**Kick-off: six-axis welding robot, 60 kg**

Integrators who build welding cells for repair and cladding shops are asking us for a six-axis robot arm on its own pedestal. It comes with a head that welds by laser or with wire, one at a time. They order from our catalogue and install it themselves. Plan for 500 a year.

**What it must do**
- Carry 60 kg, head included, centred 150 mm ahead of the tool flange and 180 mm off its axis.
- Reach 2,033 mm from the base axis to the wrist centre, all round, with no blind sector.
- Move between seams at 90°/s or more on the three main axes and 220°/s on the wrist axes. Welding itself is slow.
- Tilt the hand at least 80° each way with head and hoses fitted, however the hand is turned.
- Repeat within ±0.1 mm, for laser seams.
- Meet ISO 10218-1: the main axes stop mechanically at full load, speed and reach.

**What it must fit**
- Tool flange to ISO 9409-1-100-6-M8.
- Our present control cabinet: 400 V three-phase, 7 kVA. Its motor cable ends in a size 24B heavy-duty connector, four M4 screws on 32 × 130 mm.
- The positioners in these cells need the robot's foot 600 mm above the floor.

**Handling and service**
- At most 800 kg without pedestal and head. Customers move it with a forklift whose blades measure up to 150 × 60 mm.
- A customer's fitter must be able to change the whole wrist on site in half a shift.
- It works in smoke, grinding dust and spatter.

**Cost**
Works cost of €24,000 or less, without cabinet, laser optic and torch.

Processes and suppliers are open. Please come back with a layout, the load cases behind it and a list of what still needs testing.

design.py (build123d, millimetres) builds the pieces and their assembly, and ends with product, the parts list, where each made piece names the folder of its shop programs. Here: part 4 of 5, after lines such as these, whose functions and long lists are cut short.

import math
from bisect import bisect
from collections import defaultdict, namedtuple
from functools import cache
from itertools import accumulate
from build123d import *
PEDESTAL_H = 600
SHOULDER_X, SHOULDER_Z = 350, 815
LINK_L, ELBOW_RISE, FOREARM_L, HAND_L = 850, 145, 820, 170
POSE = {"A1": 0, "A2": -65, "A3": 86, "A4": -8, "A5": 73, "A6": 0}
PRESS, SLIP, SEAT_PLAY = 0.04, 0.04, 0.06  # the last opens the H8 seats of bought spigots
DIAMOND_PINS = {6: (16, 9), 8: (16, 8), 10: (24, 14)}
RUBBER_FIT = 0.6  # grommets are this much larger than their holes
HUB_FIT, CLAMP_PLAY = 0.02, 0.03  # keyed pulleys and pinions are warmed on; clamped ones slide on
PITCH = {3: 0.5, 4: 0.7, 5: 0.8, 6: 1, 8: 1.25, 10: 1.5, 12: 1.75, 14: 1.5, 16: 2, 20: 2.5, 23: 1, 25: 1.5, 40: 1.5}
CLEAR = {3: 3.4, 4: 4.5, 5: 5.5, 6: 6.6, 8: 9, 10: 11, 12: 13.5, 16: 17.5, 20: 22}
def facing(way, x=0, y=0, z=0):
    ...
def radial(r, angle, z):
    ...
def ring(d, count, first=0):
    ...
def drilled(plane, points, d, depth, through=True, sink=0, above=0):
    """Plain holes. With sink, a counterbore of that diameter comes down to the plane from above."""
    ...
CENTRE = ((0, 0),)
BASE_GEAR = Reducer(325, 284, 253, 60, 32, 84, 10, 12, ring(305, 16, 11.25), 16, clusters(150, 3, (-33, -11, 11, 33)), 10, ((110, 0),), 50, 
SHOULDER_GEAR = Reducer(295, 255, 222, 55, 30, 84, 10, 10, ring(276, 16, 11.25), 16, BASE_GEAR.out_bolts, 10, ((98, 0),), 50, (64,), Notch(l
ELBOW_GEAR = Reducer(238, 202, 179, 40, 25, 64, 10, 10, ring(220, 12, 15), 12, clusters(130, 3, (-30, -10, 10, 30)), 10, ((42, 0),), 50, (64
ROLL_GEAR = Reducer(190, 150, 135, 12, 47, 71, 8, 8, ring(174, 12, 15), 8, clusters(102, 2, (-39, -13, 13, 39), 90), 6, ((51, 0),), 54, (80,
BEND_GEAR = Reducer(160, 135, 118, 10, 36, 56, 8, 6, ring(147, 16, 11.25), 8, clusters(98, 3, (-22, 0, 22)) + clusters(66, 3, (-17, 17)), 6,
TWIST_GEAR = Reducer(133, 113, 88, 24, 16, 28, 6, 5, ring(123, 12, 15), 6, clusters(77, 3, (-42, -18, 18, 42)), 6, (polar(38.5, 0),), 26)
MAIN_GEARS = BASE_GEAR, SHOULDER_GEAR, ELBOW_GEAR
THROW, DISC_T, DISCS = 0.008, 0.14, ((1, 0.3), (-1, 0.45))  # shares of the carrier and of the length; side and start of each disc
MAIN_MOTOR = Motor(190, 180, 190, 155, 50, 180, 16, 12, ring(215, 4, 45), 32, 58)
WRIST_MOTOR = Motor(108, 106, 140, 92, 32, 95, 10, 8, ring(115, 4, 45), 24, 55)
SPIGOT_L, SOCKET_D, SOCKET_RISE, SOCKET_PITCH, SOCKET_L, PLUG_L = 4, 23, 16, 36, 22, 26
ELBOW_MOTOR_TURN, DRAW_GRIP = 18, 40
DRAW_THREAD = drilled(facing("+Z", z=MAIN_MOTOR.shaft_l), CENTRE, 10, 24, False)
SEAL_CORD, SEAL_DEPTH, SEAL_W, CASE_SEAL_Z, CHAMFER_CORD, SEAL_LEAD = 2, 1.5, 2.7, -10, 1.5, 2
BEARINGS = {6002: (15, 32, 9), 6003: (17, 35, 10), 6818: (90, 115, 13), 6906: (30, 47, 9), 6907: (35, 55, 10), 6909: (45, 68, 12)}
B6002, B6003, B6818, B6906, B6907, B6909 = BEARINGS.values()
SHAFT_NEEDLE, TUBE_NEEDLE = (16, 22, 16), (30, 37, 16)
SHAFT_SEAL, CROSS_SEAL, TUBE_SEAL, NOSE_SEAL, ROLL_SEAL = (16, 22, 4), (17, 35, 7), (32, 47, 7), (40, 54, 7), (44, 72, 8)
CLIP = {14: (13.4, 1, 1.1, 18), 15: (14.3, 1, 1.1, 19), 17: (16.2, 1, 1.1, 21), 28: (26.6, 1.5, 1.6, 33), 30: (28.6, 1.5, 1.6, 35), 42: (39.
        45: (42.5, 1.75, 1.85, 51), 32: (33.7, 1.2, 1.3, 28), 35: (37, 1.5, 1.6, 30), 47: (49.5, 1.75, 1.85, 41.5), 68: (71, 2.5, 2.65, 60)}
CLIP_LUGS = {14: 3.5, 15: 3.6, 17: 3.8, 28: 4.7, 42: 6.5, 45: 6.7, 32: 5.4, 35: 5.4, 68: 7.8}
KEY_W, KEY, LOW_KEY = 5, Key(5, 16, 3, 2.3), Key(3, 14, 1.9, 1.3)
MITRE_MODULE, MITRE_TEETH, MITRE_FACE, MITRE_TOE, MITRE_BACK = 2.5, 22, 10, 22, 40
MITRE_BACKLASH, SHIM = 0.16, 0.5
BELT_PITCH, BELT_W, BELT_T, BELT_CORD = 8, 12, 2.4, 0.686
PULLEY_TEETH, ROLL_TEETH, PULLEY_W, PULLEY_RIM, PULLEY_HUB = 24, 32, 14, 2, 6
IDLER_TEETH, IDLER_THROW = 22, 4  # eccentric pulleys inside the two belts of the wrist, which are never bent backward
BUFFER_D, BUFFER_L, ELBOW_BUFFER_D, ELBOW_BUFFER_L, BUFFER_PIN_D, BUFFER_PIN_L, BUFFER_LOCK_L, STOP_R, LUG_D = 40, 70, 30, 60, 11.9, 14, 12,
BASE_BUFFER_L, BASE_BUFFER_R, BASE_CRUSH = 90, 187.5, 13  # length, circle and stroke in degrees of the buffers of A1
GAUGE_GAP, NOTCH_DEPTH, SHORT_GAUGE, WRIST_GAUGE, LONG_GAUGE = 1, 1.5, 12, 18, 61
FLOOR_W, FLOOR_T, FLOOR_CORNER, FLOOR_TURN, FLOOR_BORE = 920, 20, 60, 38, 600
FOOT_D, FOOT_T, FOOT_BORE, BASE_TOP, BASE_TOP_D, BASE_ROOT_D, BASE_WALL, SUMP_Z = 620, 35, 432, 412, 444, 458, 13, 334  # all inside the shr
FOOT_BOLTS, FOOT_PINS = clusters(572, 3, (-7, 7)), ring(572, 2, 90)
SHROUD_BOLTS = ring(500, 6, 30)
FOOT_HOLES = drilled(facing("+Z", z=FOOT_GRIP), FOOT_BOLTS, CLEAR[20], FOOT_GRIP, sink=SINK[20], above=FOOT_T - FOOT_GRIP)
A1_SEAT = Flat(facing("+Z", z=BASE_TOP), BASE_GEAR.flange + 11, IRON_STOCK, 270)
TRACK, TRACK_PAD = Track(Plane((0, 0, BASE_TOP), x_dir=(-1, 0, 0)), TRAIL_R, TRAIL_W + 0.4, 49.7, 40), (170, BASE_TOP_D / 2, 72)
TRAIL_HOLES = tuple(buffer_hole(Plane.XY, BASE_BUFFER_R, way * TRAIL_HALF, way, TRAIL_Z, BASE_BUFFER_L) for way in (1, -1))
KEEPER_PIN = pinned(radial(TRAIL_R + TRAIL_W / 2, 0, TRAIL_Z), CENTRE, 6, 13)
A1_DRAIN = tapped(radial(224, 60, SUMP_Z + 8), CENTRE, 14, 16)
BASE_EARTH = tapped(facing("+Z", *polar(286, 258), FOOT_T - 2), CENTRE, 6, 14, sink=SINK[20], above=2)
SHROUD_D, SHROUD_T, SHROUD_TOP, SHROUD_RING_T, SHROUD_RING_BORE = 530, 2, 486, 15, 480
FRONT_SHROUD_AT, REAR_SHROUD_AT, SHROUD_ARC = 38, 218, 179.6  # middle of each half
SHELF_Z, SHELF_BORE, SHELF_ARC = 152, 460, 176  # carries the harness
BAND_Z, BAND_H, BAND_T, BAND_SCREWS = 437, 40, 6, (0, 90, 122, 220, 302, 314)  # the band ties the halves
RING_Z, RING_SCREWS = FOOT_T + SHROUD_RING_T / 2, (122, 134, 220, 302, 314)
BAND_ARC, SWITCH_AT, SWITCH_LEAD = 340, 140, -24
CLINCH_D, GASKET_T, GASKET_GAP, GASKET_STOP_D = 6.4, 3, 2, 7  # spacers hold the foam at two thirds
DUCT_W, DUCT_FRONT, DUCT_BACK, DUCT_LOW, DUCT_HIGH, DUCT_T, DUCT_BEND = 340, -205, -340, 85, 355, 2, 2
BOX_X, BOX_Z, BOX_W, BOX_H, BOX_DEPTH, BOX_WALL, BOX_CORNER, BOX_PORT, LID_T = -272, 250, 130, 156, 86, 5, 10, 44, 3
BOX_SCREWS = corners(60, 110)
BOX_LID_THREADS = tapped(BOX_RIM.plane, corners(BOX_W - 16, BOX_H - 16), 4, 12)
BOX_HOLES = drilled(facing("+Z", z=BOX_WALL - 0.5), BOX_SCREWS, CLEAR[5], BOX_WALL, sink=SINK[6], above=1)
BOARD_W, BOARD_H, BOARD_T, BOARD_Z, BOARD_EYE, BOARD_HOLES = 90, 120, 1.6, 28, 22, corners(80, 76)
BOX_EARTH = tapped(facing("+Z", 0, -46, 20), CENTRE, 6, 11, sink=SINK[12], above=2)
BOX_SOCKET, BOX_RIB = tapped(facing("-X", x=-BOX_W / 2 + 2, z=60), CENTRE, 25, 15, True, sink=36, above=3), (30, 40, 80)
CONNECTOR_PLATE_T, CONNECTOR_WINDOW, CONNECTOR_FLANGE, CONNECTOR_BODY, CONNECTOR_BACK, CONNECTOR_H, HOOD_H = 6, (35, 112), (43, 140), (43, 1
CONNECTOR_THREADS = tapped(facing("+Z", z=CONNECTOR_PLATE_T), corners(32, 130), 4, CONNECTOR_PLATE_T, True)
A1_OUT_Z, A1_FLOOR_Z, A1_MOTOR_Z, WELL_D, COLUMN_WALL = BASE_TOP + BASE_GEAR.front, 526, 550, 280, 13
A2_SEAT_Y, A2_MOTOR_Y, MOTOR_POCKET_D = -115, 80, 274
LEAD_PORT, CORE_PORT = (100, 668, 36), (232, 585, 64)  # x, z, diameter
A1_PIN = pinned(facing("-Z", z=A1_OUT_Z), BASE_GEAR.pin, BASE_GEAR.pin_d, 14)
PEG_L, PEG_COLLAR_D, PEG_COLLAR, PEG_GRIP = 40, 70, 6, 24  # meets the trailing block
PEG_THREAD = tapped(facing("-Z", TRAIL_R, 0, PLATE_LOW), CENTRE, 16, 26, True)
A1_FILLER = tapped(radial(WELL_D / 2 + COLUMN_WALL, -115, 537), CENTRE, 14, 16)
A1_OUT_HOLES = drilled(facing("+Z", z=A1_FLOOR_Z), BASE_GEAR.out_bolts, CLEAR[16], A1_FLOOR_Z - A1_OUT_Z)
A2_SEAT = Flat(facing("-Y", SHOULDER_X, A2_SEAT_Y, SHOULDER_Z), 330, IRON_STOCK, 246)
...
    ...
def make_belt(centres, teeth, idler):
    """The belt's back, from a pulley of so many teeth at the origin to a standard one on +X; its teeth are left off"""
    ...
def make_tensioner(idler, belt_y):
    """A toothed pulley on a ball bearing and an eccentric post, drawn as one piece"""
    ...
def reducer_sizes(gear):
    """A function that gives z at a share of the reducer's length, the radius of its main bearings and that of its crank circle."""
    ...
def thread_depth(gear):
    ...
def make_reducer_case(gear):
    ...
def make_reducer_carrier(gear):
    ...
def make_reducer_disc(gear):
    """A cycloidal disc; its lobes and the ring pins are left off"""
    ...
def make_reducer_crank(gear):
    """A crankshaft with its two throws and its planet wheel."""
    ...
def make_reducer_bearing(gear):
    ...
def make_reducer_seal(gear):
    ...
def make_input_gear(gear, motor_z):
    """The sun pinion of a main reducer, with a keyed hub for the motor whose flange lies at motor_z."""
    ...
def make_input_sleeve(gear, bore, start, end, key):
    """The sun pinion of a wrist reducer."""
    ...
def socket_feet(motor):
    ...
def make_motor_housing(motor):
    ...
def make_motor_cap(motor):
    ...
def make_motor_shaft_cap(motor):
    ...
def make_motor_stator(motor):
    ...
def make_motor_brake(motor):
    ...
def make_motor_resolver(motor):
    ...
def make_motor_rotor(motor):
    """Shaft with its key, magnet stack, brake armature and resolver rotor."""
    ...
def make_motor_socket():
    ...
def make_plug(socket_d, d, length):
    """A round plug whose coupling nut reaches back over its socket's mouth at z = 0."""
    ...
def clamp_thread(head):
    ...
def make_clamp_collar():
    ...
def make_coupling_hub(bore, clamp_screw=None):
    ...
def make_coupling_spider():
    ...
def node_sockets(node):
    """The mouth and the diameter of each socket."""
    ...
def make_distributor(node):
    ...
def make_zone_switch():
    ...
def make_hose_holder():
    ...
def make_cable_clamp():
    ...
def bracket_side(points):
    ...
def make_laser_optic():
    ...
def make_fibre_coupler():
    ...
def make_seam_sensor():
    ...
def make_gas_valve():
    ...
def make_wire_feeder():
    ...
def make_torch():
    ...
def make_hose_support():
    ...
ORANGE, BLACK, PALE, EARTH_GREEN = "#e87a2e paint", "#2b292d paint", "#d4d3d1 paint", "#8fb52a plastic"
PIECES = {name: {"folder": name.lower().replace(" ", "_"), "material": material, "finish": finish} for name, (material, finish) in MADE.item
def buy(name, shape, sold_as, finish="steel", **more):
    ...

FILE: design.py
def threads(holes):
    spots = [[holes.plane.from_local_coords((x, y, z)) for z in (0, -holes.depth)] for x, y in holes.points]
    return [{"male": False, "d": holes.d, "pitch": PITCH[holes.d], "from": list(mouth), "to": list(end)} for mouth, end in spots]


def male(holes):
    return [{**thread, "male": True} for thread in threads(holes)]


def stud(m, length):
    return [{"male": True, "d": m, "pitch": PITCH[m], "from": [0, 0, 0], "to": [0, 0, -length]}]


def buy_unit(sold_as, grams, parts):
    """The parts (name, shape, finish, count) of one unit share its catalogue mass by their volumes."""
    volume = sum(shape.volume * count for _, shape, _, count in parts)
    for name, shape, finish, _ in parts:
        buy(name, shape, sold_as, finish, grams=round(grams * shape.volume / volume))


def buy_reducer(name, gear, sold_as, grams, case_finish, inputs):
    buy_unit(sold_as, grams, [(f"{name} case", make_reducer_case(gear), case_finish, 1), (f"{name} carrier", make_reducer_carrier(gear), "blackened steel", 1),
                              (f"{name} disc", make_reducer_disc(gear), "steel", 2), (f"{name} crank", make_reducer_crank(gear), "brass", 3),
                              (f"{name} bearing", make_reducer_bearing(gear), "chrome", 2), (f"{name} seal", make_reducer_seal(gear), "black rubber", 1),
                              *((piece, shape, "steel", 1 / len(inputs)) for piece, shape in inputs.items())])
    PIECES[f"{name} seal"]["material"] = "rubber FKM"
    PIECES[f"{name} carrier"]["threads"] = threads(drilled(facing("+Z", z=gear.front), gear.out_bolts, gear.out_m, thread_depth(gear)))


def buy_motor(name, motor, sold_as, grams):
    buy_unit(sold_as, grams, [(f"{name} housing", make_motor_housing(motor), BLACK, 1), (f"{name} cap", make_motor_cap(motor), "#3c3b42 paint", 1),
                              (f"{name} stator", make_motor_stator(motor), "copper", 1), (f"{name} rotor", make_motor_rotor(motor), "steel", 1),
                              (f"{name} brake", make_motor_brake(motor), "zinc steel", 1), (f"{name} resolver", make_motor_resolver(motor), "brass", 1),
                              (f"{name} bearing", make_sleeve(motor.shaft_d + 0.04, 2 * motor.shaft_d, 12), "chrome", 2), (f"{name} socket", make_motor_socket(), BLACK, 2),
                              (f"{name} shaft cap", make_motor_shaft_cap(motor), "#26254a plastic", 1)])
    PIECES[f"{name} socket"]["threads"] = [{"male": True, "d": SOCKET_D, "pitch": 1, "from": [SOCKET_L - 10, 0, SOCKET_RISE], "to": [SOCKET_L, 0, SOCKET_RISE]}]

def buy_parts():
    buy_reducer("Base reducer", BASE_GEAR, "two-stage cycloidal reducer size 500, 4900 N m, tilting moment 11 kN m (22 at a stop), with main bearings and seal", 57000, "blackened steel",
                {"Base input gear": make_input_gear(BASE_GEAR, A1_MOTOR_Z - BASE_TOP)})
    buy_reducer("Shoulder reducer", SHOULDER_GEAR, "two-stage cycloidal reducer size 380, 3720 N m, with main bearings and seal", 44000, "blackened steel",
                {"Shoulder input gear": make_input_gear(SHOULDER_GEAR, A2_SEAT_Y - A2_MOTOR_Y)})
    buy_reducer("Elbow reducer", ELBOW_GEAR, "two-stage cycloidal reducer size 160, 1600 N m, with main bearings and seal", 22000, "blackened steel",
                {"Elbow input gear": make_input_gear(ELBOW_GEAR, A3_SEAT_Y - A3_MOTOR_Y)})
    buy_reducer("Roll reducer", ROLL_GEAR, "hollow cycloidal reducer size 50, 490 N m, with main bearings and seal", 11000, ORANGE,
                {"Roll input gear": make_input_sleeve(ROLL_GEAR, 42, *ROLL_SUN, LOW_KEY)})
    buy_reducer("Bend reducer", BEND_GEAR, "two-stage cycloidal reducer size 42, 410 N m, with main bearings and seal", 6500, ORANGE,
                {"Bend input gear": make_input_sleeve(BEND_GEAR, 14, *BEND_SUN, KEY)})
    buy_reducer("Twist reducer", TWIST_GEAR, "two-stage cycloidal reducer size 25, 245 N m, with main bearings and seal", 3600, "blackened steel",
                {"Twist input gear": make_input_sleeve(TWIST_GEAR, HUB_BORE, CROSS_SHAFT.outside[-1][1], CROSS_SHAFT.clips[1][1], KEY)})
    buy_motor("Main motor", MAIN_MOTOR, "AC servomotor 400 V 4.9 kW 27 N m with 24 V 43 N m brake, resolver, thermistor and shaft seal", 23000)
    PIECES["Main motor rotor"]["threads"] = threads(DRAW_THREAD)
    buy_motor("Wrist motor", WRIST_MOTOR, "AC servomotor 400 V 1.6 kW 5 N m with 24 V 9 N m brake, resolver and thermistor", 5600)
    buy("Motor plug", make_plug(SOCKET_D, 27, PLUG_L), "keyed M23 plug with coupling nut and cable gland", "zinc steel", grams=60,
        threads=[{"male": False, "d": SOCKET_D, "pitch": 1, "from": [0, 0, -8], "to": [0, 0, 0]}])
    buy("Data socket", make_round((0, -14), (12.5, -14), (12.5, 0), (17, 0), (17, 3), (15, 3), (15, 16), (0, 16)), "keyed signal connector, bulkhead socket and plug with cable gland", "zinc steel",
        grams=120, threads=stud(25, 14))
    buy("Data plug", make_plug(30, 36, 36), PIECES["Data socket"]["bought"], BLACK, grams=140)
    buy("Blanking plug", make_hex_fitting(29, 5, (0, -10), (12.5, -10), (12.5, 1), (0, 1)), "blanking plug M25x1.5", "black plastic", grams=8, threads=stud(25, 10))
    buy_unit("heavy-duty connector size 24B with levers and side-entry hood with cable gland: 9 contacts 690 V 40 A, 9 of 500 V 16 A, 12 for 24 V in a module of their own, and earth", 900,
             [("Motor connector", make_motor_connector(), "#8d9094 paint", 1), ("Connector hood", make_connector_hood(), "#8d9094 paint", 1)])
    buy("Trunk plug", make_plug(TRUNK_SOCKET_D, 46, TRUNK_PLUG_L), "keyed M40 plug with coupling nut and cable gland", "zinc steel", grams=190,
        threads=[{"male": False, "d": TRUNK_SOCKET_D, "pitch": PITCH[TRUNK_SOCKET_D], "from": [0, 0, -8], "to": [0, 0, 0]}])
    for piece, node in (("Distributor", COLUMN_NODE), ("Arm distributor", ARM_NODE)):
        buy(piece, make_distributor(node), f"harness distributor with {2 * len(node.trunks)} keyed M40 and {2 * len(node.leads)} keyed M23 sockets", BLACK, grams=1100,
            threads=[thread for mouth, d in node_sockets(node) for thread in male(drilled(mouth, CENTRE, d, 10))])
    PIECES["Distributor"]["threads"] += threads(NODE_EARTH)
    buy("Zone switch", make_zone_switch(), "inductive proximity switch 24 V, range 15 mm", "black plastic", grams=90)
    buy("Mitre gear", make_mitre_gear(15, 26, KEY), "ground mitre gear m2.5 z22, bore 15", material="case-hardening steel 16MnCr5")
    buy("Hollow mitre gear", make_mitre_gear(30, 38, LOW_KEY), "ground mitre gear m2.5 z22, bore 30", material="case-hardening steel 16MnCr5")
    buy_unit("backlash-free jaw coupling size 19, 21 N m, with a keyed steel hub for 24 and a keyed clamping hub for 15", 440,
             [("Coupling motor hub", make_coupling_hub(WRIST_MOTOR.shaft_d - HUB_FIT), "steel", 1), ("Coupling shaft hub", make_coupling_hub(15 + CLAMP_PLAY, HUB_SCREW), "steel", 1),
              ("Coupling spider", make_coupling_spider(), "green plastic", 1)])
    PIECES["Coupling shaft hub"]["threads"] = threads(clamp_thread(HUB_SCREW))
    buy("Clamp collar", make_clamp_collar(), f"slit shaft collar {CLAMP_NECK_D}x{COLLAR_D}x{COLLAR_W}", "aluminium", material="aluminium 7075-T6", threads=threads(clamp_thread(COLLAR_SCREW)))
    for size in (KEY, LOW_KEY):
        buy(f"Key {KEY_W}x{size.height}", make_key(size), f"parallel key DIN 6885 {KEY_W}x{size.height}x{size.length}")
    buy("Earth lug", make_earth_lug(), "crimp ring terminal M6", "zinc steel", material="copper")
    buy("Gasket stop", make_sleeve(CLEAR[4], GASKET_STOP_D, GASKET_GAP), "spacer sleeve 4.5x7x2", "zinc steel")
    buy("Buffer", make_buffer(BUFFER_D, BUFFER_L, 19), "crash buffer 40 x 70 with 12 mm spigot, polyurethane nose on a steel crush tube, 2 kJ at 60 kN", "black plastic", grams=260)
    buy("Base buffer", make_buffer(BUFFER_D, BASE_BUFFER_L, 19), "crash buffer 40 x 90 with 12 mm spigot, polyurethane nose on a steel crush tube, 2.5 kJ at 60 kN", "black plastic", grams=330)
    buy("Elbow buffer", make_buffer(ELBOW_BUFFER_D, ELBOW_BUFFER_L, 4), "crash buffer 30 x 60 with 12 mm spigot, polyurethane nose on a steel crush tube, 1 kJ at 35 kN", "black plastic", grams=130)
    buy("Wrist buffer", make_wrist_buffer(), "wedge buffer 64 x 28, aluminium honeycomb 12 MPa in a polyurethane skin, bonded to a steel plate, 220 J", "black plastic", grams=130)
    buy("Buffer set screw", make_headless_screw(6, BUFFER_LOCK_L), f"ISO4026 M6x{BUFFER_LOCK_L}", "blackened steel")
    buy_unit("drain spout M14x1.5, 45 degrees, with cap nut", 120,
             [("Drain spout", make_drain_spout(), "blackened steel", 1), ("Spout cap", make_spout_cap(), "zinc steel", 1)])
    PIECES["Drain spout"]["threads"] = stud(14, 10) + male(drilled(DRAIN_SPOUT.offset(SPOUT_L + 10), CENTRE, 14, 10))
    PIECES["Spout cap"]["threads"] = threads(SPOUT_CAP_THREAD)
    buy("Oil plug", make_headless_screw(14, 10), "screw plug DIN 906 M14x1.5", "zinc steel", threads=stud(14, 10))
    for reach in (SHORT_GAUGE, WRIST_GAUGE, LONG_GAUGE):
        buy(f"Gauge cartridge {reach}", make_gauge_cartridge(reach), f"zeroing gauge cartridge M8 with cap, pin {reach} long", "chrome", threads=stud(8, 7))
    buy("Grease nipple", make_hex_fitting(9, 3, (0, -6), (4, -6), (4, 3), (2.4, 5), (3.25, 7.5), (2, 9.5), (0, 9.5)), "grease nipple DIN 71412 M8", "zinc steel", threads=stud(8, 6))
    buy("Thick washer", make_sleeve(*THICK_WASHER), "hardened washer DIN 7349 8.4x21x4, 300 HV", "blackened steel")
    buy("End cap", make_round((0, 5.5), (14, 5.5), (14, 0), (16.2, 0), (16.2, END_CAP_L), (0, END_CAP_L)), "gearbox end cap 32x7", "black rubber", material="rubber NBR")
    buy("Sword pin", make_sword_pin(20, 40, 24), "diamond locating pin 20x40")
    buy("Washer", make_sleeve(6.4, 12, 1.6), "ISO7089 M6", "zinc steel")
    buy("Slide seal", Box(6.4, MOTOR_PLATE[1] - 4, 10, align=(Align.MIN, Align.CENTER, Align.MIN)), "self-adhesive foam strip 6.4 x 10",
        "black rubber", material="foam")
    buy("Lead boot", make_lead_boot(), "rubber elbow grommet for a 50 mm hole, with clamp ring", "black rubber", material="rubber NBR")
    buy("Boot ring", BOOT_END * make_sleeve(BOOT_D - RUBBER_FIT, BOOT_D + 2, 7, 1), PIECES["Lead boot"]["bought"], "chrome")
    buy("Clinch nut", make_round((2.5, -0.9), (CLINCH_D / 2, -0.9), (CLINCH_D / 2, 0), (4.35, 0), (4.35, 2), (2.5, 2)), "CLINCH M5")
    buy("Window plug", make_round((0, -2), (18.7, -2), (18.7, -12), (15, -12), (15, -5), (0, -5)), "sealing cap 36 x 10", "black rubber", material="rubber NBR")
    buy("Grommet", make_grommet(HARNESS_PORT, 52, COVER_T), "rubber grommet for a 76 mm hole", "black rubber", material="rubber NBR")
    buy("Box grommet", make_grommet(BOX_PORT, BASE_TRUNKS[1][0], DUCT_T + BOX_WALL), "split rubber grommet for a 44 mm hole", "black rubber", material="rubber NBR")
    buy("Data grommet", make_data_grommet(), "split rubber grommet for two cables and a 44 mm hole", "black rubber", material="rubber NBR")
    buy("Column grommet", make_sleeve(25, LEAD_PORT[2] + RUBBER_FIT, 18, -14), "split rubber push-in grommet for a 36 mm hole", "black rubber", material="rubber NBR")
    buy("Arm grommet", make_sleeve(27, FAR_PORT[2] + RUBBER_FIT, 20, -14), "split rubber push-in grommet for a 40 mm hole", "black rubber", material="rubber NBR")
    buy("Set screw", make_headless_screw(4, 12), "ISO4026 M4x12", "blackened steel")
    buy("Hose holder", make_hose_holder(), "conduit holder NW 36", "black plastic", grams=60)
    buy("Cable clamp", make_cable_clamp(), "cable clamp 30 mm", "black plastic", grams=15)
    buy("Laser optic", make_laser_optic(), "laser welding optic with collimator and fibre coupler", "white paint", grams=5200,
        threads=threads(drilled(facing("+Z", z=HEAD_Z), OPTIC_BOLTS, 6, 14)))
    buy("Fibre coupler", make_fibre_coupler(), "laser welding optic with collimator and fibre coupler", "#4a4448 paint", grams=700)
    buy("Seam sensor", make_seam_sensor(), "laser seam sensor 24 V with spatter shield", "#565a6e paint", grams=600, threads=threads(bracket_side(SENSOR_BOLTS)))
    buy("Gas valve", make_gas_valve(), "shielding gas valve with pressure gauge", BLACK, grams=350, threads=threads(bracket_side(VALVE_BOLTS)))
    buy("Gas gauge", make_round((0, 0), (8, 0), (8, 4), (30, 4), (30, 22, 2), (26, 22), (26, 19), (5, 19), (5, 21), (0, 21)), "shielding gas valve with pressure gauge", "white paint", grams=120)
    buy("Wire feeder", make_wire_feeder(), "push-pull torch drive 24 V 60 W for 350 A, in an insulating housing", "#8a6a40 paint", grams=1600, threads=threads(bracket_side(FEEDER_BOLTS)) + threads(TORCH_THREAD))
    buy("Torch", make_torch(), "arc torch neck M16 with contact tip and gas nozzle", "blackened steel", grams=450,
        threads=[{**threads(TORCH_THREAD._replace(depth=16))[0], "male": True}])
    buy("Hose support", make_hose_support(), "hose support arm with eye", "black plastic", grams=90)
    buy("Air filter", make_round((0, -12), (6, -12), (6, 0), (13, 0), (13, 10), (9, 10), (9, 30), (17, 32), (17, 42), (11, 44), (11, 54), (22, 58), (22, 78), (25, 80), (25, 102, 3), (0, 102)),
        "cross-jet air filter M12", "#e6e2d2 plastic", grams=180, threads=stud(12, 12))


# ================================================================ putting it together
PLACES, BODIES, JOINS, ORDER, DRIVE_PARTS = defaultdict(list), defaultdict(list), [], [], {}


def on(frame, plane):
    return frame * Location(plane)


def direction(place, way=(0, 0, 1)):
    return list((place * Pos(*way)).position - place.position)


def spot(place, *point):
    return list((place * Pos(*point)).position)


def fit(piece, body, place, held=None):
    """One more copy of a piece. held is the copy that it is joined to, and how."""
    PLACES[piece].append(place)
    name = f"{piece}-{len(PLACES[piece])}"
    BODIES[body].append(name)
    if held:
        JOINS.append([name, *held])
    return name


def put(names, place=None, travel=0, way=(0, 0, 1)):
    """A step of the order: the copies come along an axis of place, from its far side if travel is negative."""
    step = {"put": [names] if isinstance(names, str) else names}
    if place is not None:
        step.update({"from": direction(place, Vector(way) * math.copysign(1, travel)), "travel": abs(travel)})
    ORDER.append(step)
    return names


def mount(piece, body, place, travel=0, held=None, way=(0, 0, 1)):
    return put(fit(piece, body, place, held), place if travel else None, travel, way)


def group(name, first):
    """The steps from first on are done aside."""
    ORDER[first:] = [{"group": name, "steps": ORDER[first:]}]
    return "@" + name


def screws(m, length, body, place, points, standard="ISO4762"):
    """Screws whose heads bear on the XY plane of place. Cap screws are grade 12.9; all go in with medium threadlocker."""
    kind, finish = ("Cap screw", "blackened steel") if standard == "ISO4762" else ("Button screw", "zinc steel")
    piece = buy(f"{kind} M{m}x{length}", make_screw(standard, m, length), f"{standard} M{m}x{length}", finish)
    return put([fit(piece, body, place * Pos(x, y)) for x, y in points], place, length + 2)


def dowels(d, length, body, place, points, depth, holder):
    """m6 pins in reamed holes; like keys and clinch nuts they are drawn at their nominal size"""
    piece = buy(f"Dowel {d}x{length}", make_dowel(d, length), f"ISO2338 {d}x{length}")
    return put([fit(piece, body, place * Pos(x, y, -depth), (holder, "press")) for x, y in points], place, depth + 2)


def diamond_pin(d, body, face, points, holder, through=0):
    """Stands out of a joint's face at the last point, with its lands square to the line from the first, or from the spigot if there is only one.
    through: the wall through which it is pressed from behind."""
    (length, shank), ((u, v), (x, y)) = DIAMOND_PINS[d], (*CENTRE, *points)[-2:]
    piece = buy(f"Diamond pin {d}x{length}", make_diamond_pin(d, length, shank), f"diamond locating pin {d}x{length}, hardened and ground, shank {PRESS} over size")
    place = face * Pos(x, y) * Rot(0, 0, math.degrees(math.atan2(y - v, x - u)) + 90) * (Pos(0, 0, -through) * FLIP if through else Location())
    mount(piece, body, place * Pos(0, 0, -shank), -through - length if through else shank + 2, (holder, "press"))


def bearing(size, place, travel, inner, outer_body):
    """inner: the body and the copy that the inner ring is pressed on."""
    number = next(number for number in BEARINGS if BEARINGS[number] == size)
    sold_as = f"BEARING {number}" if number < 6010 else f"sealed ball bearing {number}"
    rings = [fit(buy(f"Bearing {number} {side} ring", make_bearing_ring(size, side == "outer"), sold_as), body, place, held)
             for side, body, held in (("inner", inner[0], (inner[1], "press")), ("outer", outer_body, None))]
    return put(rings, place, travel)


def needle_bearing(size, body, place, travel, holder):
    bore, d, width = size
    piece = buy(f"Needle bearing {bore}", make_sleeve(bore + SLIP, d + PRESS, width), f"sealed needle bearing HK{bore}{width}-2RS")
    mount(piece, body, place, travel, (holder, "press"))


def shaft_seal(size, body, place, travel, holder):
    piece = buy(f"Shaft seal {size[0]}", make_shaft_seal(size), "radial lip seal {}x{}x{}".format(*size), "black rubber", material="rubber FKM")
    mount(piece, body, place, travel, (holder, "press"))


def gauge(reach, body, frame, thread):
    mount(f"Gauge cartridge {reach}", body, on(frame, thread.plane), reach + thread.above)


def oil_plug(body, frame, port, depth=1):
    mount("Oil plug", body, on(frame, port.plane.offset(-depth)), 16)


def circlip(body, frame, holder, seat, z, side):
    standard = 471 if CLIP[seat][0] < seat else 472
    sold_as = f"circlip DIN {standard} {seat}" if seat in CLIP_LUGS else f"single-turn spiral circlip without lugs, {'external' if standard == 471 else 'internal'}, {seat}"
    piece = buy(f"Circlip {seat}", make_circlip(seat), sold_as, "blackened steel", material="spring steel", flexible=True)
    return mount(piece, body, frame * Pos(0, 0, z) * Rot(90 - 90 * side, 0, 0), 6, (holder, "snap"))


def shim_pack(size, body, place, side, travel):
    """Lies against the outer ring of the bearing at place: before it (-1) or behind it (1)."""
    _, d, width = size
    piece = buy(f"Shim pack {d}", make_sleeve(d - 6, d - 0.1, SHIM), f"set of bearing shim washers {d - 6}x{d}, 0.1 to 1")
    mount(piece, body, place * Pos(0, 0, width if side > 0 else -SHIM), travel)


def buffers(piece, body, frame, holes):
    for hole in holes:
        mount(piece, body, on(frame, hole.plane), BUFFER_PIN_L + 1)
        mount("Buffer set screw", body, on(on(frame, hole.plane), facing("+X", BUFFER_PIN_D / 2 + BUFFER_LOCK_L, 0, -BUFFER_PIN_L / 2)), 20)


def key(body, frame, shaft, seat):
    place = frame * Pos(seat.d / 2 - seat.key.seat, 0, seat.start + seat.key.length / 2)
    return mount(f"Key {KEY_W}x{seat.key.height}", body, place, 6, (shaft, "press"), (1, 0, 0))


def o_ring(piece, bore, body, place, travel, cord=SEAL_CORD):
    mount(buy(piece, make_o_ring(bore, cord), f"ORING {bore:g}x{cord}", "black rubber", material="rubber NBR"), body, place, travel)


def earth(body, place):
    mount("Earth lug", body, place, 10)
    screws(6, 10, body, place * Pos(0, 0, 1.5), CENTRE)


def reducer_parts(name, gear, place, case_body, carrier_body, carrier_turn):
    """Those of A1 to A3 and A5 run in oil between O-rings; those of A4 and A6 are greased, and their cases bedded in flange sealant."""
    z, _, cranks = reducer_sizes(gear)
    first, carrier = len(ORDER), place * Rot(0, 0, carrier_turn)
    parts = [fit(f"{name} case", case_body, place), fit(f"{name} carrier", carrier_body, carrier),
             fit(f"{name} seal", case_body, place), *(fit(f"{name} bearing", case_body, place * Pos(0, 0, z(share))) for share in (0.14, 0.6)),
             *(fit(f"{name} disc", carrier_body, carrier * Pos(side * THROW * gear.out, 0, z(start))) for side, start in DISCS),
             *(fit(f"{name} crank", carrier_body, carrier * Pos(x, y)) for x, y in ring(2 * cranks, 3, 60))]
    if not gear.face_seals:
        return parts
    put(parts)
    if gear in MAIN_GEARS:
        o_ring(f"{name} O-ring", gear.pilot - 2 * SEAL_DEPTH, case_body, place * Pos(0, 0, CASE_SEAL_Z), -gear.back)
    elif gear == BEND_GEAR:
        o_ring(f"{name} O-ring", gear.pilot, case_body, place * Pos(0, 0, -CHAMFER_CORD / 2), -gear.back - 2, CHAMFER_CORD)
    for bore in gear.face_seals:
        o_ring(f"Carrier O-ring {bore}", bore, carrier_body, place * Pos(0, 0, gear.front - SEAL_DEPTH + SEAL_CORD / 2), 5)
    return group(name.lower(), first)


def reducer(name, gear, place, travel, case_body, carrier_body, carrier_turn=0):
    put(reducer_parts(name, gear, place, case_body, carrier_body, carrier_turn), place, travel)
    screws(gear.m, 5 * round((gear.thick + 2 * gear.m) / 5), case_body, place * Pos(0, 0, gear.thick), gear.bolts)


def motor(name, size, axis, body, rotor_body, place, aim, travel=0):
    """Fits a motor with its sockets swivelled to aim, and notes where its two leads leave their plugs."""
    parts = [fit(f"{name} {part}", rotor_body if part == "rotor" else body, place) for part in ("housing", "stator", "rotor", "brake", "resolver", "cap", "shaft cap")]
    sockets = [on(place, foot) * Rot(0, 0, aim) for foot in socket_feet(size)]
    parts += [fit(f"{name} bearing", body, place * Pos(0, 0, z)) for z in (-14, -size.length)] + [fit(f"{name} socket", body, socket) for socket in sockets]
    put(parts, place if travel else None, -travel)
    DRIVE_PARTS[axis] = (parts[1], parts[2], [on(socket, facing("+X", SOCKET_L + PLUG_L, 0, SOCKET_RISE)) for socket in sockets])


def plug_in(body, *axes):
    for end in (end for axis in axes for end in DRIVE_PARTS[axis][2]):
        mount("Motor plug", body, end * Pos(0, 0, -PLUG_L), 10)


def motor_screws(size, length, body, place):
    screws(size.m, length, body, on(place, facing("-Z", z=-size.flange)), size.bolts)


def main_motor(axis, body, input_gear, gear_place, aim, travel):
    """The reducer's input gear is keyed and screwed to the shaft, and goes in with the motor."""
    first, place, rotor = len(ORDER), MOTORS[axis], f"{axis} rotor"
    motor("Main motor", MAIN_MOTOR, axis, body, rotor, place, aim)
    o_ring("Motor O-ring", MAIN_MOTOR.spigot, body, place * Pos(0, 0, CHAMFER_CORD / 2), 70, CHAMFER_CORD)
    put(fit(input_gear, rotor, gear_place), place, 60)
    screws(10, 60, rotor, on(place, DRAW_THREAD.plane.offset(DRAW_GRIP)), CENTRE)
    put(group(f"{axis} motor", first), place, -travel)
    motor_screws(MAIN_MOTOR, 35, body, place)


def belt(name, body, place, travel, centres, teeth=PULLEY_TEETH, idler=None):
    length = idler.belt if idler else round(2 * centres / BELT_PITCH + (teeth + PULLEY_TEETH) / 2) * BELT_PITCH
    piece = buy(name, make_belt(centres, teeth, idler), f"toothed belt 8M-{length}-{BELT_W}", "black rubber", material="rubber CR")
    mount(piece, body, place * Pos(0, 0, (PULLEY_W - BELT_W) / 2), travel)


def keyed_hub(piece, body, frame, shaft, seat, clip, travel, place=Location()):
    """A gear or pulley is warmed on over its key, and a circlip follows it."""
    key(body, frame, shaft, seat)
    put(fit(piece, body, frame * place, (shaft, "press")), frame, travel)
    circlip(body, frame, shaft, *clip)


def wrist_belt(name, belt_y, cross_x, idler, frame, shaft, shape):
    """The slack belt lies round the pulley on A5 and takes that of the cross shaft; its tensioner is then turned out against the teeth and locked."""
    far = on(WRIST, FAR_SEAT.plane)
    belt(f"{name} belt", "wrist", INPUT5 * Pos(0, 0, belt_y) * Rot(0, 0, 180), 60, -cross_x, idler=idler)
    keyed_hub("Wrist pulley", f"{name.lower()} cross shaft", frame, shaft, shape.cuts[1], shape.clips[1], 40, Pos(0, 0, belt_y + PULLEY_W) * FLIP)
    piece = buy(f"{name} tensioner", make_tensioner(idler, belt_y), f"eccentric tensioning pulley 8M, {IDLER_TEETH} teeth, {PULLEY_W} wide, post {idler.post}", grams=190)
    mount(piece, "wrist", far * Pos(idler.x, idler.z), 60)
    screws(8, idler.post + 12, "wrist", far * Pos(idler.x - IDLER_THROW, idler.z, idler.post), CENTRE)


BOXES = (on(BASE, facing("+Y", BOX_X, DUCT_W / 2, BOX_Z)), on(BASE, facing("-Y", BOX_X, -DUCT_W / 2, BOX_Z)))
CONNECTOR = BOXES[1] * Pos(0, 0, BOX_DEPTH + GASKET_GAP + CONNECTOR_PLATE_T)
HALF_TOOTH = 180 / MITRE_TEETH
TUBE4 = on(ARM, facing("+X", z=ELBOW_RISE))
TUBE5 = on(WRIST, facing("-X", CROSS5_X)) * Rot(0, 0, 180)
SHAFT6 = on(WRIST, facing("+X", CROSS6_X)) * Rot(0, 0, -POSE["A4"])
CROSS5 = on(WRIST, facing("-Y", CROSS5_X)) * Rot(0, 0, HALF_TOOTH)
CROSS6 = on(WRIST, facing("-Y", CROSS6_X)) * Rot(0, 0, HALF_TOOTH + POSE["A4"])
INPUT5, SLEEVE6 = on(WRIST, facing("-Y")), on(SWING, facing("-Y"))
PINION6 = on(SWING, facing("+X")) * Rot(0, 0, HALF_TOOTH)
MOTORS = {"A1": on(COLUMN, facing("-Z", z=A1_MOTOR_Z)), "A2": on(COLUMN, facing("-Y", SHOULDER_X, A2_MOTOR_Y, SHOULDER_Z)),
          "A3": on(ARM, facing("-Y", y=A3_MOTOR_Y)) * Rot(0, 0, -ELBOW_MOTOR_TURN), "A4": TUBE4 * Pos(ROLL_CENTRES, 0, MOTOR_X),
          "A5": TUBE4 * Pos(-MOTOR_PITCH, 0, MOTOR_X), "A6": TUBE4 * Pos(0, 0, TWIST_MOTOR_X)}
FLIP = Rot(180, 0, 0)
NODES = {"column": on(COLUMN, COLUMN_NODE_SEAT.plane), "arm": on(ARM, ARM_NODE_SEAT.plane)}
EARTHS = {"foot": on(BASE, BASE_EARTH.plane) * Rot(0, 0, 213), "box": on(BOXES[1], BOX_EARTH.plane) * Rot(0, 0, 150),
          "link": on(LINK, LINK_EARTH.plane) * Pos(*LINK_EARTH.points[0]) * Rot(0, 0, 90), "distributor": on(NODES["column"], NODE_EARTH.plane)}


def shroud_with_shelf(name, first, shroud, middle):
    """A half goes on sideways; it comes off so under the column, for the harness, the stop and the oil drain."""
    outward = BASE * Rot(0, 0, middle)
    mount("Harness shelf", "base", outward * Pos(0, 0, SHELF_Z), -SHELF_Z, (shroud, "weld"))
    put(group(name, first), outward, 320, (1, 0, 0))

def build_base():
    floor = mount("Floor plate", "base", BASE * Pos(0, 0, -PEDESTAL_H) * Rot(0, 0, FLOOR_TURN))
    shell = mount("Pedestal shell", "base", BASE * Pos(0, 0, FLOOR_T - PEDESTAL_H), 50, (floor, "weld"))
    deck = mount("Pedestal deck", "base", BASE, 50, (shell, "weld"))
    dowels(20, 40, "base", BASE, FOOT_PINS[:1], 24, deck)
    mount("Sword pin", "base", BASE * Pos(*FOOT_PINS[1], -24), 26, (deck, "press"))
    mount("Base frame", "base", BASE, 50)
    oil_plug("base", BASE, A1_DRAIN)
    screws(20, 40, "base", on(BASE, FOOT_HOLES.plane), FOOT_BOLTS)
    first, track = len(ORDER), on(BASE, TRACK.plane)
    slider = mount("Trailing block", "trailing stop", track)  # it is greased; the reducer's flange closes its track
    dowels(6, 16, "trailing stop", on(track, KEEPER_PIN.plane), CENTRE, KEEPER_PIN.depth, slider)
    buffers("Base buffer", "trailing stop", track, TRAIL_HOLES)
    stop = group("trailing stop", first)
    ORDER.append({"put": [stop], "path": [direction(track, (-6, 0, 0)), direction(track, (0, 0, 60))]})
    reducer("Base reducer", BASE_GEAR, on(BASE, A1_SEAT.plane), 110, "base", "column")

    mount("Shroud ring", "base", BASE * Pos(0, 0, FOOT_T), 500)
    screws(8, 30, "base", BASE * Pos(0, 0, FOOT_T + SHROUD_RING_T), SHROUD_BOLTS)
    first = len(ORDER)
    housing = mount("Connector housing", "base", BASE)
    for box in BOXES:
        inside = box * Pos(0, 0, -DUCT_T) * FLIP
        put([fit("Clinch nut", "base", inside * Pos(x, y), (housing, "press")) for x, y in BOX_SCREWS], inside, 5)
    mount("Housing lid", "base", BASE * Pos(0, 0, DUCT_LOW), -10, (housing, "weld"))
    mount("Housing lid", "base", BASE * Pos(0, 0, DUCT_HIGH - DUCT_T), 10, (housing, "weld"))
    shroud = mount("Rear shroud", "base", BASE * Pos(0, 0, FOOT_T), 100, (housing, "weld"), (1, 0, 0))
    shroud_with_shelf("rear shroud", first, shroud, REAR_SHROUD_AT)
    mount("Guide band", "base", BASE * Pos(0, 0, BAND_Z), 80)
    first = len(ORDER)
    shroud_with_shelf("front shroud", first, mount("Front shroud", "base", BASE * Pos(0, 0, FOOT_T)), FRONT_SHROUD_AT)
    for z, angles in ((RING_Z, RING_SCREWS), (BAND_Z, BAND_SCREWS)):
        for angle in angles:
            screws(6, 8, "base", on(BASE, radial(SHROUD_D / 2, angle, z)), CENTRE, "ISO7380")
    earth("base", EARTHS["foot"])
    switch = on(BASE, radial(SHROUD_D / 2, SWITCH_AT, BAND_Z))
    mount("Zone switch", "base", switch, 20)
    screws(6, 20, "base", switch * Pos(0, 0, 12), ((0, 10), (0, -10)))
    for box, grommet, lid, lid_t in zip(BOXES, ("Data grommet", "Box grommet"), ("Box lid", "Connector plate"), (LID_T, CONNECTOR_PLATE_T)):
        mount("Junction box", "base", box, 30)
        screws(5, 10, "base", on(box, BOX_HOLES.plane), BOX_SCREWS)
        mount(grommet, "base", box * Pos(0, 0, -DUCT_T), 15, (housing, "snap"))
        if box is BOXES[0]:
            mount("Resolver board", "base", box * Pos(0, 0, BOARD_Z), 70)
            screws(3, 8, "base", box * Pos(0, 0, BOARD_Z + BOARD_T), BOARD_HOLES, "ISO7380")
        else:
            earth("base", EARTHS["box"])
        socket = on(box, BOX_SOCKET.plane)
        put([fit("Data socket", "base", socket), fit("Data plug", "base", socket * Pos(0, 0, 16))] if box is BOXES[0] else fit("Blanking plug", "base", socket), socket, 20)
        mount("Box gasket", "base", box * Pos(0, 0, BOX_DEPTH), 10)
        put([fit("Gasket stop", "base", box * Pos(x, y, BOX_DEPTH)) for x, y in BOX_LID_THREADS.points], box, 10)
        mount(lid, "base", box * Pos(0, 0, BOX_DEPTH + GASKET_GAP), 10)
        screws(4, 16, "base", box * Pos(0, 0, BOX_DEPTH + GASKET_GAP + lid_t), BOX_LID_THREADS.points, "ISO7380")
    mount("Motor connector", "base", CONNECTOR, 20)
    screws(4, 10, "base", CONNECTOR * Pos(0, 0, 4), CONNECTOR_THREADS.points)
    mount("Connector hood", "base", CONNECTOR, 30)


def distributor(piece, node, body, place):
    mount(piece, body, place, 20)
    screws(6, 12, body, place * Pos(0, 0, NODE_FOOT[2]), NODE_BOLTS)
    for mouth, d in reversed(node_sockets(node)):
        mount("Motor plug" if d == SOCKET_D else "Trunk plug", body, on(place, mouth), 10)


def fork_pocket(plate_piece, strut_piece, screw_threads, lie, y):
    first, pad = len(ORDER), on(COLUMN, screw_threads.plane)
    plate = mount(plate_piece, "column", pad)
    bar = put(fit(strut_piece, "column", pad * Pos(0, 0, POCKET_PLATE_T) * lie, (plate, "weld")), pad, 20)
    put(fit("Fork pocket", "column", COLUMN * Pos(FORK_X, y, FORK_Z), (bar, "weld")), pad, 20)
    put(group(f"{'left' if y > 0 else 'right'} fork pocket", first), pad, 30)
    screws(10, 30, "column", pad * Pos(0, 0, POCKET_PLATE_T), screw_threads.points)


def build_column():
    first = len(ORDER)
    column = mount("Rotating column", "column", COLUMN)
    diamond_pin(A1_PIN.d, "column", on(COLUMN, A1_PIN.plane), A1_PIN.points, column)
    mount("Stop peg", "column", on(COLUMN, PEG_THREAD.plane), 20)
    screws(16, 50, "column", on(COLUMN, PEG_THREAD.plane.offset(PEG_GRIP)), CENTRE)
    vane = on(COLUMN, VANE_SEAT.plane)
    mount("Switch vane", "column", vane * Pos(0, VANE[1] / 2) * Rot(0, 0, 180), 20)
    screws(6, 16, "column", vane * Pos(0, 0, VANE[3]), VANE_THREADS.points, "ISO7380")
    put(group("column", first), COLUMN, 200)
    screws(16, 60, "column", on(COLUMN, A1_OUT_HOLES.plane), BASE_GEAR.out_bolts)
    main_motor("A1", "column", "Base input gear", on(COLUMN, A1_SEAT.plane), -60, 450)
    seat = on(COLUMN, A2_SEAT.plane)
    diamond_pin(A2_CASE_PIN.d, "column", seat, A2_CASE_PIN.points, column)
    reducer("Shoulder reducer", SHOULDER_GEAR, seat, 220, "column", "link arm", -POSE["A2"])
    buffers("Buffer", "column", COLUMN, A2_BUFFER_HOLES)
    main_motor("A2", "column", "Shoulder input gear", seat, -90, 300)
    gauge(LONG_GAUGE, "column", COLUMN, A1_GAUGE)
    for port, depth in ((A1_FILLER, 1), (A2_FILLER, 1), (A2_DRAIN, 4)):
        oil_plug("column", COLUMN, port, depth)
    spout = on(COLUMN, HOOD_DRAIN.plane.offset(1))
    put([fit("Drain spout", "column", spout), fit("Spout cap", "column", on(spout, DRAIN_SPOUT.offset(SPOUT_L)))], spout, 12)
    mount("Harness grip", "column", COLUMN * Pos(SLOT_X, 0, GRIP_Z - GRIP_T / 2), 30, (column, "press"))
    mount("Column grommet", "column", on(COLUMN, facing("+Y", LEAD_PORT[0], 210, LEAD_PORT[1])), 20, (column, "press"))
    distributor("Distributor", COLUMN_NODE, "column", NODES["column"])
    earth("column", EARTHS["distributor"])
    cover = on(COLUMN, SLOT_COVER_SEAT.plane) * Pos(0, 0, SLOT_COVER[3])
    mount("Slot cover", "column", cover * Pos(0, 26) * FLIP, -40)
    screws(6, 16, "column", cover, SLOT_COVER_THREADS.points, "ISO7380")

    fork_pocket("Pocket plate", "Pocket strut", POCKET_THREADS[0], Rot(0, -90, 0) * FLIP * Rot(0, 0, STRUT_SLOPE), FORK_Y)
    fork_pocket("Tall pocket plate", "Long pocket strut", POCKET_THREADS[1], Rot(90, 0, 0) * Rot(0, 0, 90 + STRUT_SLOPE), -FORK_Y)


def build_link_and_arm():
    first = len(ORDER)
    link = mount("Link arm", "link arm", LINK)
    for cuts in (LOWER_CUTS, UPPER_CUTS):
        diamond_pin(cuts.pin.d, "link arm", on(LINK, cuts.pin.plane), cuts.pin.points, link)
        oil_plug("link arm", LINK, cuts.filler, 0)
    for thread in (A2_GAUGE, A3_GAUGE):
        gauge(SHORT_GAUGE, "link arm", LINK, thread)
    put(group("link arm", first), LINK, -120, (0, 1, 0))
    screws(16, 60, "link arm", on(LINK, LOWER_CUTS.holes.plane), SHOULDER_GEAR.out_bolts)
    earth("link arm", EARTHS["link"])

    first = len(ORDER)
    arm = mount("Arm housing", "arm", ARM)
    diamond_pin(A3_CASE_PIN.d, "arm", on(ARM, A3_SEAT.plane), A3_CASE_PIN.points, arm)
    reducer("Elbow reducer", ELBOW_GEAR, on(ARM, A3_SEAT.plane), 220, "arm", "link arm", POSE["A3"])
    buffers("Elbow buffer", "arm", ARM, A3_BUFFER_HOLES)
    screws(8, 10, "arm", on(ARM, KEEL_THREAD.plane), CENTRE, "ISO7380")
    mount("Grease nipple", "arm", on(ARM, A4_NIPPLE.plane), 12)
    oil_plug("arm", ARM, A4_OUTLET)
    oil_plug("arm", ARM, A3_FILLER, 2)
    for window in BELT_WINDOWS:
        mount("Window plug", "arm", on(ARM, window.plane), 15, (arm, "press"))
    mount("Arm grommet", "arm", on(ARM, facing("-Y", FAR_PORT[0], A3_SEAT_Y, FAR_PORT[1])), 40, (arm, "press"))
    boot = on(ARM, BOOT)
    put([fit("Lead boot", "arm", boot, (arm, "press")), fit("Boot ring", "arm", boot)], boot, 40)
    distributor("Arm distributor", ARM_NODE, "arm", NODES["arm"])
    for k, (piece, pad) in enumerate(zip(("Hose holder", "Cable clamp"), PAD_THREADS)):
        mount(piece, "arm", on(ARM, pad.plane), 20)
        screws(6, 12, "arm", on(ARM, pad.plane) * Pos(0, 0, 4), pad.points[k:])
    put(group("arm housing", first), ARM, 120, (0, 1, 0))
    screws(12, 50, "link arm", on(LINK, UPPER_CUTS.holes.plane), ELBOW_GEAR.out_bolts)
    for piece, cuts in (("Shoulder cover", LOWER_CUTS), ("Elbow cover", UPPER_CUTS)):
        lid = on(LINK, cuts.lid.plane)
        cover = mount(piece, "link arm", lid, 20)
        screws(5, 10, "link arm", lid * Pos(0, 0, COVER_T), cuts.threads.points, "ISO7380")
        mount("Grommet", "link arm", lid, 15, (cover, "snap"))
    main_motor("A3", "arm", "Elbow input gear", on(ARM, A3_SEAT.plane) * Rot(0, 0, -ELBOW_MOTOR_TURN), 55, 300)

    first = len(ORDER)
    tube = mount("Roll tube", "roll tube", TUBE4)
    bearing(B6909, TUBE4 * Pos(0, 0, ROLL_BEARING_X), -50, ("roll tube", tube), "arm")
    needle_bearing(TUBE_NEEDLE, "roll tube", TUBE4 * Pos(0, 0, ROLL_TUBE.inside[0][1]), -20, tube)
    put(group("roll tube", first), TUBE4, -700)
    circlip("arm", TUBE4, arm, B6909[1], ROLL_BEARING_X, -1)
    keyed_hub("Roll pulley", "roll tube", TUBE4, tube, ROLL_TUBE.cuts[0], ROLL_TUBE.clips[0], -60, Pos(0, 0, FRONT_BELT + PULLEY_W) * FLIP)
    plate = mount("Seal plate", "arm", TUBE4 * Pos(0, 0, SEAL_PLATE_X), 70, (arm, "press"))
    bearing(B6909, TUBE4 * Pos(0, 0, FRONT_BEARING_X), 70, ("roll tube", tube), "arm")
    shaft_seal(ROLL_SEAL, "arm", TUBE4 * Pos(0, 0, SEAL_PLATE_X + SEAL_PLATE.inside[1][1]), 70, plate)
    keyed_hub("Roll input gear", "roll tube", TUBE4, tube, ROLL_TUBE.cuts[1], ROLL_TUBE.clips[1], 40)
    seat = on(ARM, A4_SEAT.plane)
    diamond_pin(A4_CASE_PIN.d, "arm", seat, A4_CASE_PIN.points, arm)
    reducer("Roll reducer", ROLL_GEAR, seat, 100, "arm", "wrist", POSE["A4"])
    shaft_seal(NOSE_SEAL, "wrist", TUBE4 * Pos(0, 0, ROLL_NOSE_X) * FLIP, -15, "Roll reducer carrier-1")


def cross_shaft(piece, body, frame, housing, way_out):
    """It slides into its housing (body, copy) with both bearings on it; its gear comes in by way_out."""
    first = len(ORDER)
    shaft = mount(piece, body, frame)
    bearing(B6002, frame * Pos(0, 0, MITRE_BACK), -35, (body, shaft), housing[0])
    fixed = frame * Pos(0, 0, OUTER_BEARING)
    shim_pack(B6003, housing[0], fixed, -1, 75)
    bearing(B6003, fixed, 70, (body, shaft), housing[0])
    circlip(body, frame, shaft, *CROSS_SHAFT.clips[2])
    key(body, frame, shaft, CROSS_SHAFT.cuts[0])
    put(group(body, first), frame, 100)
    shim_pack(B6003, housing[0], fixed, 1, 60)
    circlip(housing[0], frame, housing[1], *CROSS_CLIP)
    shaft_seal(CROSS_SEAL, housing[0], frame * Pos(0, 0, CROSS_SEAL_Z + CROSS_SEAL[2]) * FLIP, -60, housing[1])
    ORDER.append({"put": [fit("Mitre gear", body, frame, (shaft, "press"))], "path": [direction(frame, (0, 0, -23)), way_out]})
    circlip(body, frame, shaft, *CROSS_SHAFT.clips[0])
    return shaft


def tube_cartridge(piece, body, frame, housing_piece, housing_body):
    """A hollow shaft in its steel housing, with its seals, its fixed bearing and its mitre gear."""
    tube = mount(piece, body, frame)
    needle_bearing(SHAFT_NEEDLE, body, frame * Pos(0, 0, NEEDLE_Z), -25, tube)
    shaft_seal(SHAFT_SEAL, body, frame * Pos(0, 0, NEEDLE_Z) * FLIP, 10, tube)
    if piece == "Bend tube":
        needle_bearing(SHAFT_NEEDLE, body, frame * Pos(0, 0, BEND_TUBE.inside[-1][1]), 20, tube)
    else:
        bearing(B6907, frame * Pos(0, 0, HOLLOW_BEARING), -85, (body, tube), housing_body)
    first = len(ORDER)
    housing = mount(housing_piece, housing_body, frame)
    shaft_seal(TUBE_SEAL, housing_body, frame * Pos(0, 0, SLEEVE_END) * FLIP, -60, housing)
    put(group(f"sealed {housing_piece.lower()}", first), frame, -90)
    fixed = frame * Pos(0, 0, MITRE_BACK)
    shim_pack(B6906, housing_body, fixed, 1, -35)
    bearing(B6906, fixed, -35, (body, tube), housing_body)
    shim_pack(B6906, housing_body, fixed, -1, -35)
    circlip(housing_body, frame, housing, *BEARING_SLEEVE.clips[0])
    keyed_hub("Hollow mitre gear", body, frame, tube, BEND_TUBE.cuts[0], BEND_TUBE.clips[0], -30)
    return tube, housing

def build_wrist():
    """The wrist body is screwed to its reducer through the open throat. For service the whole wrist comes off with the reducer and both long shafts:
    the two clamped hubs are slid off their rear ends, and the case's screws are taken out along the flute."""
    unit = len(ORDER)
    wrist = ("wrist", mount("Wrist body", "wrist", WRIST))
    bend_cross = cross_shaft("Bend cross shaft", "bend cross shaft", CROSS5, wrist, direction(WRIST, (400, 0, 0)))
    twist_cross = cross_shaft("Cross shaft", "twist cross shaft", CROSS6, wrist, direction(WRIST, (400, 0, 0)))
    first = len(ORDER)
    _, sleeve = tube_cartridge("Bend tube", "bend tube", TUBE5, "Bearing sleeve", "wrist")
    o_ring("Sleeve O-ring", SLEEVE_D - 2 * SEAL_DEPTH, "wrist", TUBE5 * Pos(0, 0, SLEEVE_SEAL_Z), -35)
    JOINS.append([sleeve, wrist[1], "press"])
    put(group("bend tube", first), TUBE5, 70)
    diamond_pin(WRIST_PIN.d, "wrist", on(WRIST, WRIST_PIN.plane), WRIST_PIN.points, wrist[1])
    mount("Wrist cap", "wrist", on(WRIST, CAP_SEAT.plane), 15, (wrist[1], "press"))
    wall = on(WRIST, WRIST_HOLES.plane)
    put(group("wrist body", unit), wall, 780)
    put([fit("Thick washer", "wrist", wall * Pos(x, y)) for x, y in WRIST_HOLES.points], wall, 10)
    screws(8, 40, "wrist", wall * Pos(0, 0, THICK_WASHER[2]), WRIST_HOLES.points)

    first = len(ORDER)
    shaft = mount("Twist shaft", "twist shaft", SHAFT6)
    key("twist shaft", SHAFT6, shaft, TWIST_SHAFT.cuts[0])
    mount("Mitre gear", "twist shaft", SHAFT6, 40, (shaft, "press"))
    put(group("twist shaft", first), SHAFT6, 1200)
    throat, first = on(WRIST, THROAT_FACE.plane), len(ORDER)
    cover = mount("Gear cover", "wrist", throat)
    o_ring("Cover O-ring", THROAT_D - 2 * SEAL_DEPTH, "wrist", throat * Pos(0, 0, SEAL_Z), -8)
    for turn_by in (0, 180):
        seat = throat * Pos(0, 0, GEAR_COVER_T) * Rot(0, 0, turn_by)
        mount("Wrist buffer", "wrist", seat, 20)
        screws(5, 12, "wrist", seat * Pos(0, 0, WEDGE_PLATE[2]), WEDGE_SCREWS)
    put(group("gear cover", first), throat, 260)
    screws(5, 16, "wrist", throat * Pos(0, 0, GEAR_COVER_T), THROAT_THREADS.points)
    fixed = SHAFT6 * Pos(0, 0, MITRE_BACK)
    shim_pack(B6002, "wrist", fixed, -1, 30)
    bearing(B6002, fixed, 30, ("twist shaft", shaft), "wrist")
    shim_pack(B6002, "wrist", fixed, 1, 30)
    circlip("twist shaft", SHAFT6, shaft, *TWIST_SHAFT.clips[0])
    circlip("wrist", throat, cover, *GEAR_COVER.clips[0])
    mount("End cap", "wrist", throat * Pos(0, 0, GEAR_BOSS_H - END_CAP_L), 10, (cover, "press"))

    first = len(ORDER)
    swing = ("swing housing", mount("Swing housing", "swing housing", SWING))
    shaft = cross_shaft("Cross shaft", "twist pinion", PINION6, swing, direction(SWING, (0, 120, 0)))
    keyed_hub("Twist input gear", "twist pinion", PINION6, shaft, CROSS_SHAFT.cuts[1], CROSS_SHAFT.clips[1], 60)
    reducer("Twist reducer", TWIST_GEAR, on(SWING, A6_PILOT.plane), 60, "swing housing", "flange", POSE["A6"])
    face = on(HAND, facing("+X"))
    flange = mount("Tool flange", "flange", face, 15)
    diamond_pin(TWIST_GEAR.pin_d, "flange", face, TWIST_GEAR.pin, flange, FLANGE_T - FLANGE_PILOT)
    screws(6, 16, "flange", on(face, TOOL_FLANGE.cuts[0].plane), TWIST_GEAR.out_bolts)
    reducer("Bend reducer", BEND_GEAR, on(SWING, A5_SEAT.plane), 60, "swing housing", "wrist", -POSE["A5"])
    gauge(WRIST_GAUGE, "swing housing", SWING, A6_GAUGE)
    for port in (A5_DRAIN, A6_FILLER, A6_OUTLET):
        oil_plug("swing housing", SWING, port)
    housing = group("swing housing", first)
    ORDER.append({"put": [housing], "path": [direction(SWING, (0, -7, 0)), direction(WRIST, (250, 0, 0))]})
    cheek = on(WRIST, CHEEK_RECESS.plane)
    diamond_pin(A5_PIN.d, "wrist", cheek, A5_PIN.points, wrist[1], CHEEK_WEB)
    mount("Cheek disc", "wrist", cheek, 20)
    screws(8, 35, "wrist", on(cheek, CHEEK_DISC_HOLES.plane), A5_OUT_HOLES.points)

    whole = len(ORDER)
    hollow, trunnion = tube_cartridge("Hollow shaft", "hollow shaft", SLEEVE6, "Trunnion", "swing housing")
    first = len(ORDER)
    shaft = mount("Bend shaft", "bend shaft", INPUT5)
    bearing(B6002, INPUT5 * Pos(0, 0, BEND_BEARING), 50, ("bend shaft", shaft), "hollow shaft")
    put(group("bend shaft", first), INPUT5, 200)
    circlip("hollow shaft", SLEEVE6, hollow, *HOLLOW_SHAFT.clips[1])
    keyed_hub("Bend input gear", "bend shaft", INPUT5, shaft, BEND_SHAFT.cuts[0], BEND_SHAFT.clips[0], -30)
    o_ring("Trunnion O-ring", TRUNNION_D - 2 * SEAL_DEPTH, "swing housing", SLEEVE6 * Pos(0, 0, TRUNNION_SEAL_Z), -35)
    bearing(B6818, SLEEVE6 * Pos(0, 0, TRUNNION.outside[-1][1]), 70, ("swing housing", trunnion), "wrist")
    put(group("trunnion", whole), SLEEVE6, 180)
    screws(5, 35, "swing housing", on(SLEEVE6, TRUNNION_HEADS), TRUNNION_THREADS.points)

    wrist_belt("Twist", INNER_BELT, CROSS6_X, TWIST_IDLER, CROSS6, twist_cross, CROSS_SHAFT)
    mount("Pulley spacer", "bend shaft", INPUT5, 40)
    keyed_hub("Wrist pulley", "bend shaft", INPUT5, shaft, BEND_SHAFT.cuts[1], BEND_SHAFT.clips[1], 30, Pos(0, 0, OUTER_BELT))
    wrist_belt("Bend", OUTER_BELT, CROSS5_X, BEND_IDLER, CROSS5, bend_cross, BEND_CROSS_SHAFT)
    far = on(WRIST, FAR_SEAT.plane)
    dowels(6, 16, "wrist", far, COVER_PINS[:1], FAR_PINS.depth, wrist[1])
    diamond_pin(FAR_PINS.d, "wrist", far, COVER_PINS, wrist[1])
    mount("Belt gasket", "wrist", far, 70)
    rim = far * Pos(0, 0, BELT_GASKET_T)
    mount("Belt cover", "wrist", rim, 70)
    screws(5, 50, "wrist", on(rim, COVER_HOLES.plane), COVER_BOLTS)
    for thread in (A4_GAUGE, A5_GAUGE):
        gauge(WRIST_GAUGE, "wrist", WRIST, thread)
    for port in (WRIST_FILLER, WRIST_DRAIN, A5_FILLER):
        oil_plug("wrist", WRIST, port, 2)


def build_wrist_drives():
    key("bend tube", TUBE5, "Bend tube-1", BEND_TUBE.cuts[1])
    tube_pulley = mount("Tube pulley", "bend tube", TUBE5 * Pos(0, 0, BEND_PULLEY - PULLEY_W), 100, ("Bend tube-1", "clamp"))
    circlip("bend tube", TUBE5, "Bend tube-1", *BEND_TUBE.clips[1])
    belt("Roll motor belt", "arm", TUBE4 * Pos(0, 0, FRONT_BELT), -120, ROLL_CENTRES, ROLL_TEETH)
    belt("Bend motor belt", "arm", TUBE4 * Pos(0, 0, REAR_BELT) * Rot(0, 0, 180), -120, MOTOR_PITCH)
    collar, coupling = TUBE5 * Pos(0, 0, BEND_PULLEY + CLAMP_NECK_L - COLLAR_W), TUBE4 * Pos(0, 0, COUPLING_X)
    mount("Clamp collar", "bend tube", collar, 70, (tube_pulley, "clamp"))
    screws(6, 20, "bend tube", on(collar, COLLAR_SCREW), CENTRE)
    key("twist shaft", SHAFT6, "Twist shaft-1", TWIST_SHAFT.cuts[1])
    mount("Coupling shaft hub", "twist shaft", coupling, -30, ("Twist shaft-1", "clamp"))
    screws(6, 16, "twist shaft", on(coupling, HUB_SCREW), CENTRE)
    mount("Coupling spider", "twist shaft", coupling, -20)
    rear = on(ARM, REAR_FACE.plane)
    dowels(6, 20, "arm", rear, REAR_PINS.points[:1], REAR_PINS.depth, "Arm housing-1")
    diamond_pin(REAR_PINS.d, "arm", rear, REAR_PINS.points, "Arm housing-1")
    plate = mount("Motor plate", "arm", rear, 80)
    screws(6, 25, "arm", on(rear, PLATE_FACE), MOTOR_PLATE_BOLTS)
    for axis, belt_x, centres, side in (("A4", FRONT_BELT, ROLL_CENTRES, rear), ("A5", REAR_BELT, MOTOR_PITCH, rear * Rot(0, 0, 180))):
        mount("Motor slide", "arm", side * Pos(centres, 0), 20)
        slots = on(side * Pos(MOTOR_PITCH, 0), PLATE_FACE)
        put([fit("Washer", "arm", slots * Pos(x, y)) for x, y in SLIDE_BOLTS], slots, 10)
        screws(6, 25, "arm", slots * Pos(0, 0, 1.6), SLIDE_BOLTS)
        first, seat = len(ORDER), MOTORS[axis] * Pos(0, 0, belt_x - MOTOR_X)
        motor("Wrist motor", WRIST_MOTOR, axis, "arm", f"{axis} rotor", MOTORS[axis], 0)
        mount("Motor pulley", f"{axis} rotor", seat, 50, (DRIVE_PARTS[axis][1], "press"))
        mount("Set screw", f"{axis} rotor", on(seat, MOTOR_PULLEY.cuts[0].plane.offset(12 - MOTOR_PULLEY.cuts[0].depth)), 20)
        put(group(f"{axis} motor", first), MOTORS[axis], -80)
        motor_screws(WRIST_MOTOR, 20, "arm", MOTORS[axis])
        mount("Slide seal", "arm", side * Pos(MOTOR_PLATE[0] / 2, 0), 150, (plate, "glue"), (0, 1, 0))
    mount("Motor spacer", "arm", on(rear, PLATE_FACE), 200)
    first = len(ORDER)
    motor("Wrist motor", WRIST_MOTOR, "A6", "arm", "twist shaft", MOTORS["A6"], 0)
    mount("Coupling motor hub", "twist shaft", coupling * FLIP, -30, (DRIVE_PARTS["A6"][1], "press"))
    put(group("A6 motor", first), MOTORS["A6"], -180)
    motor_screws(WRIST_MOTOR, 150, "arm", MOTORS["A6"])
    plug_in("column", "A1", "A2")
    plug_in("arm", "A3", "A4", "A5", "A6")
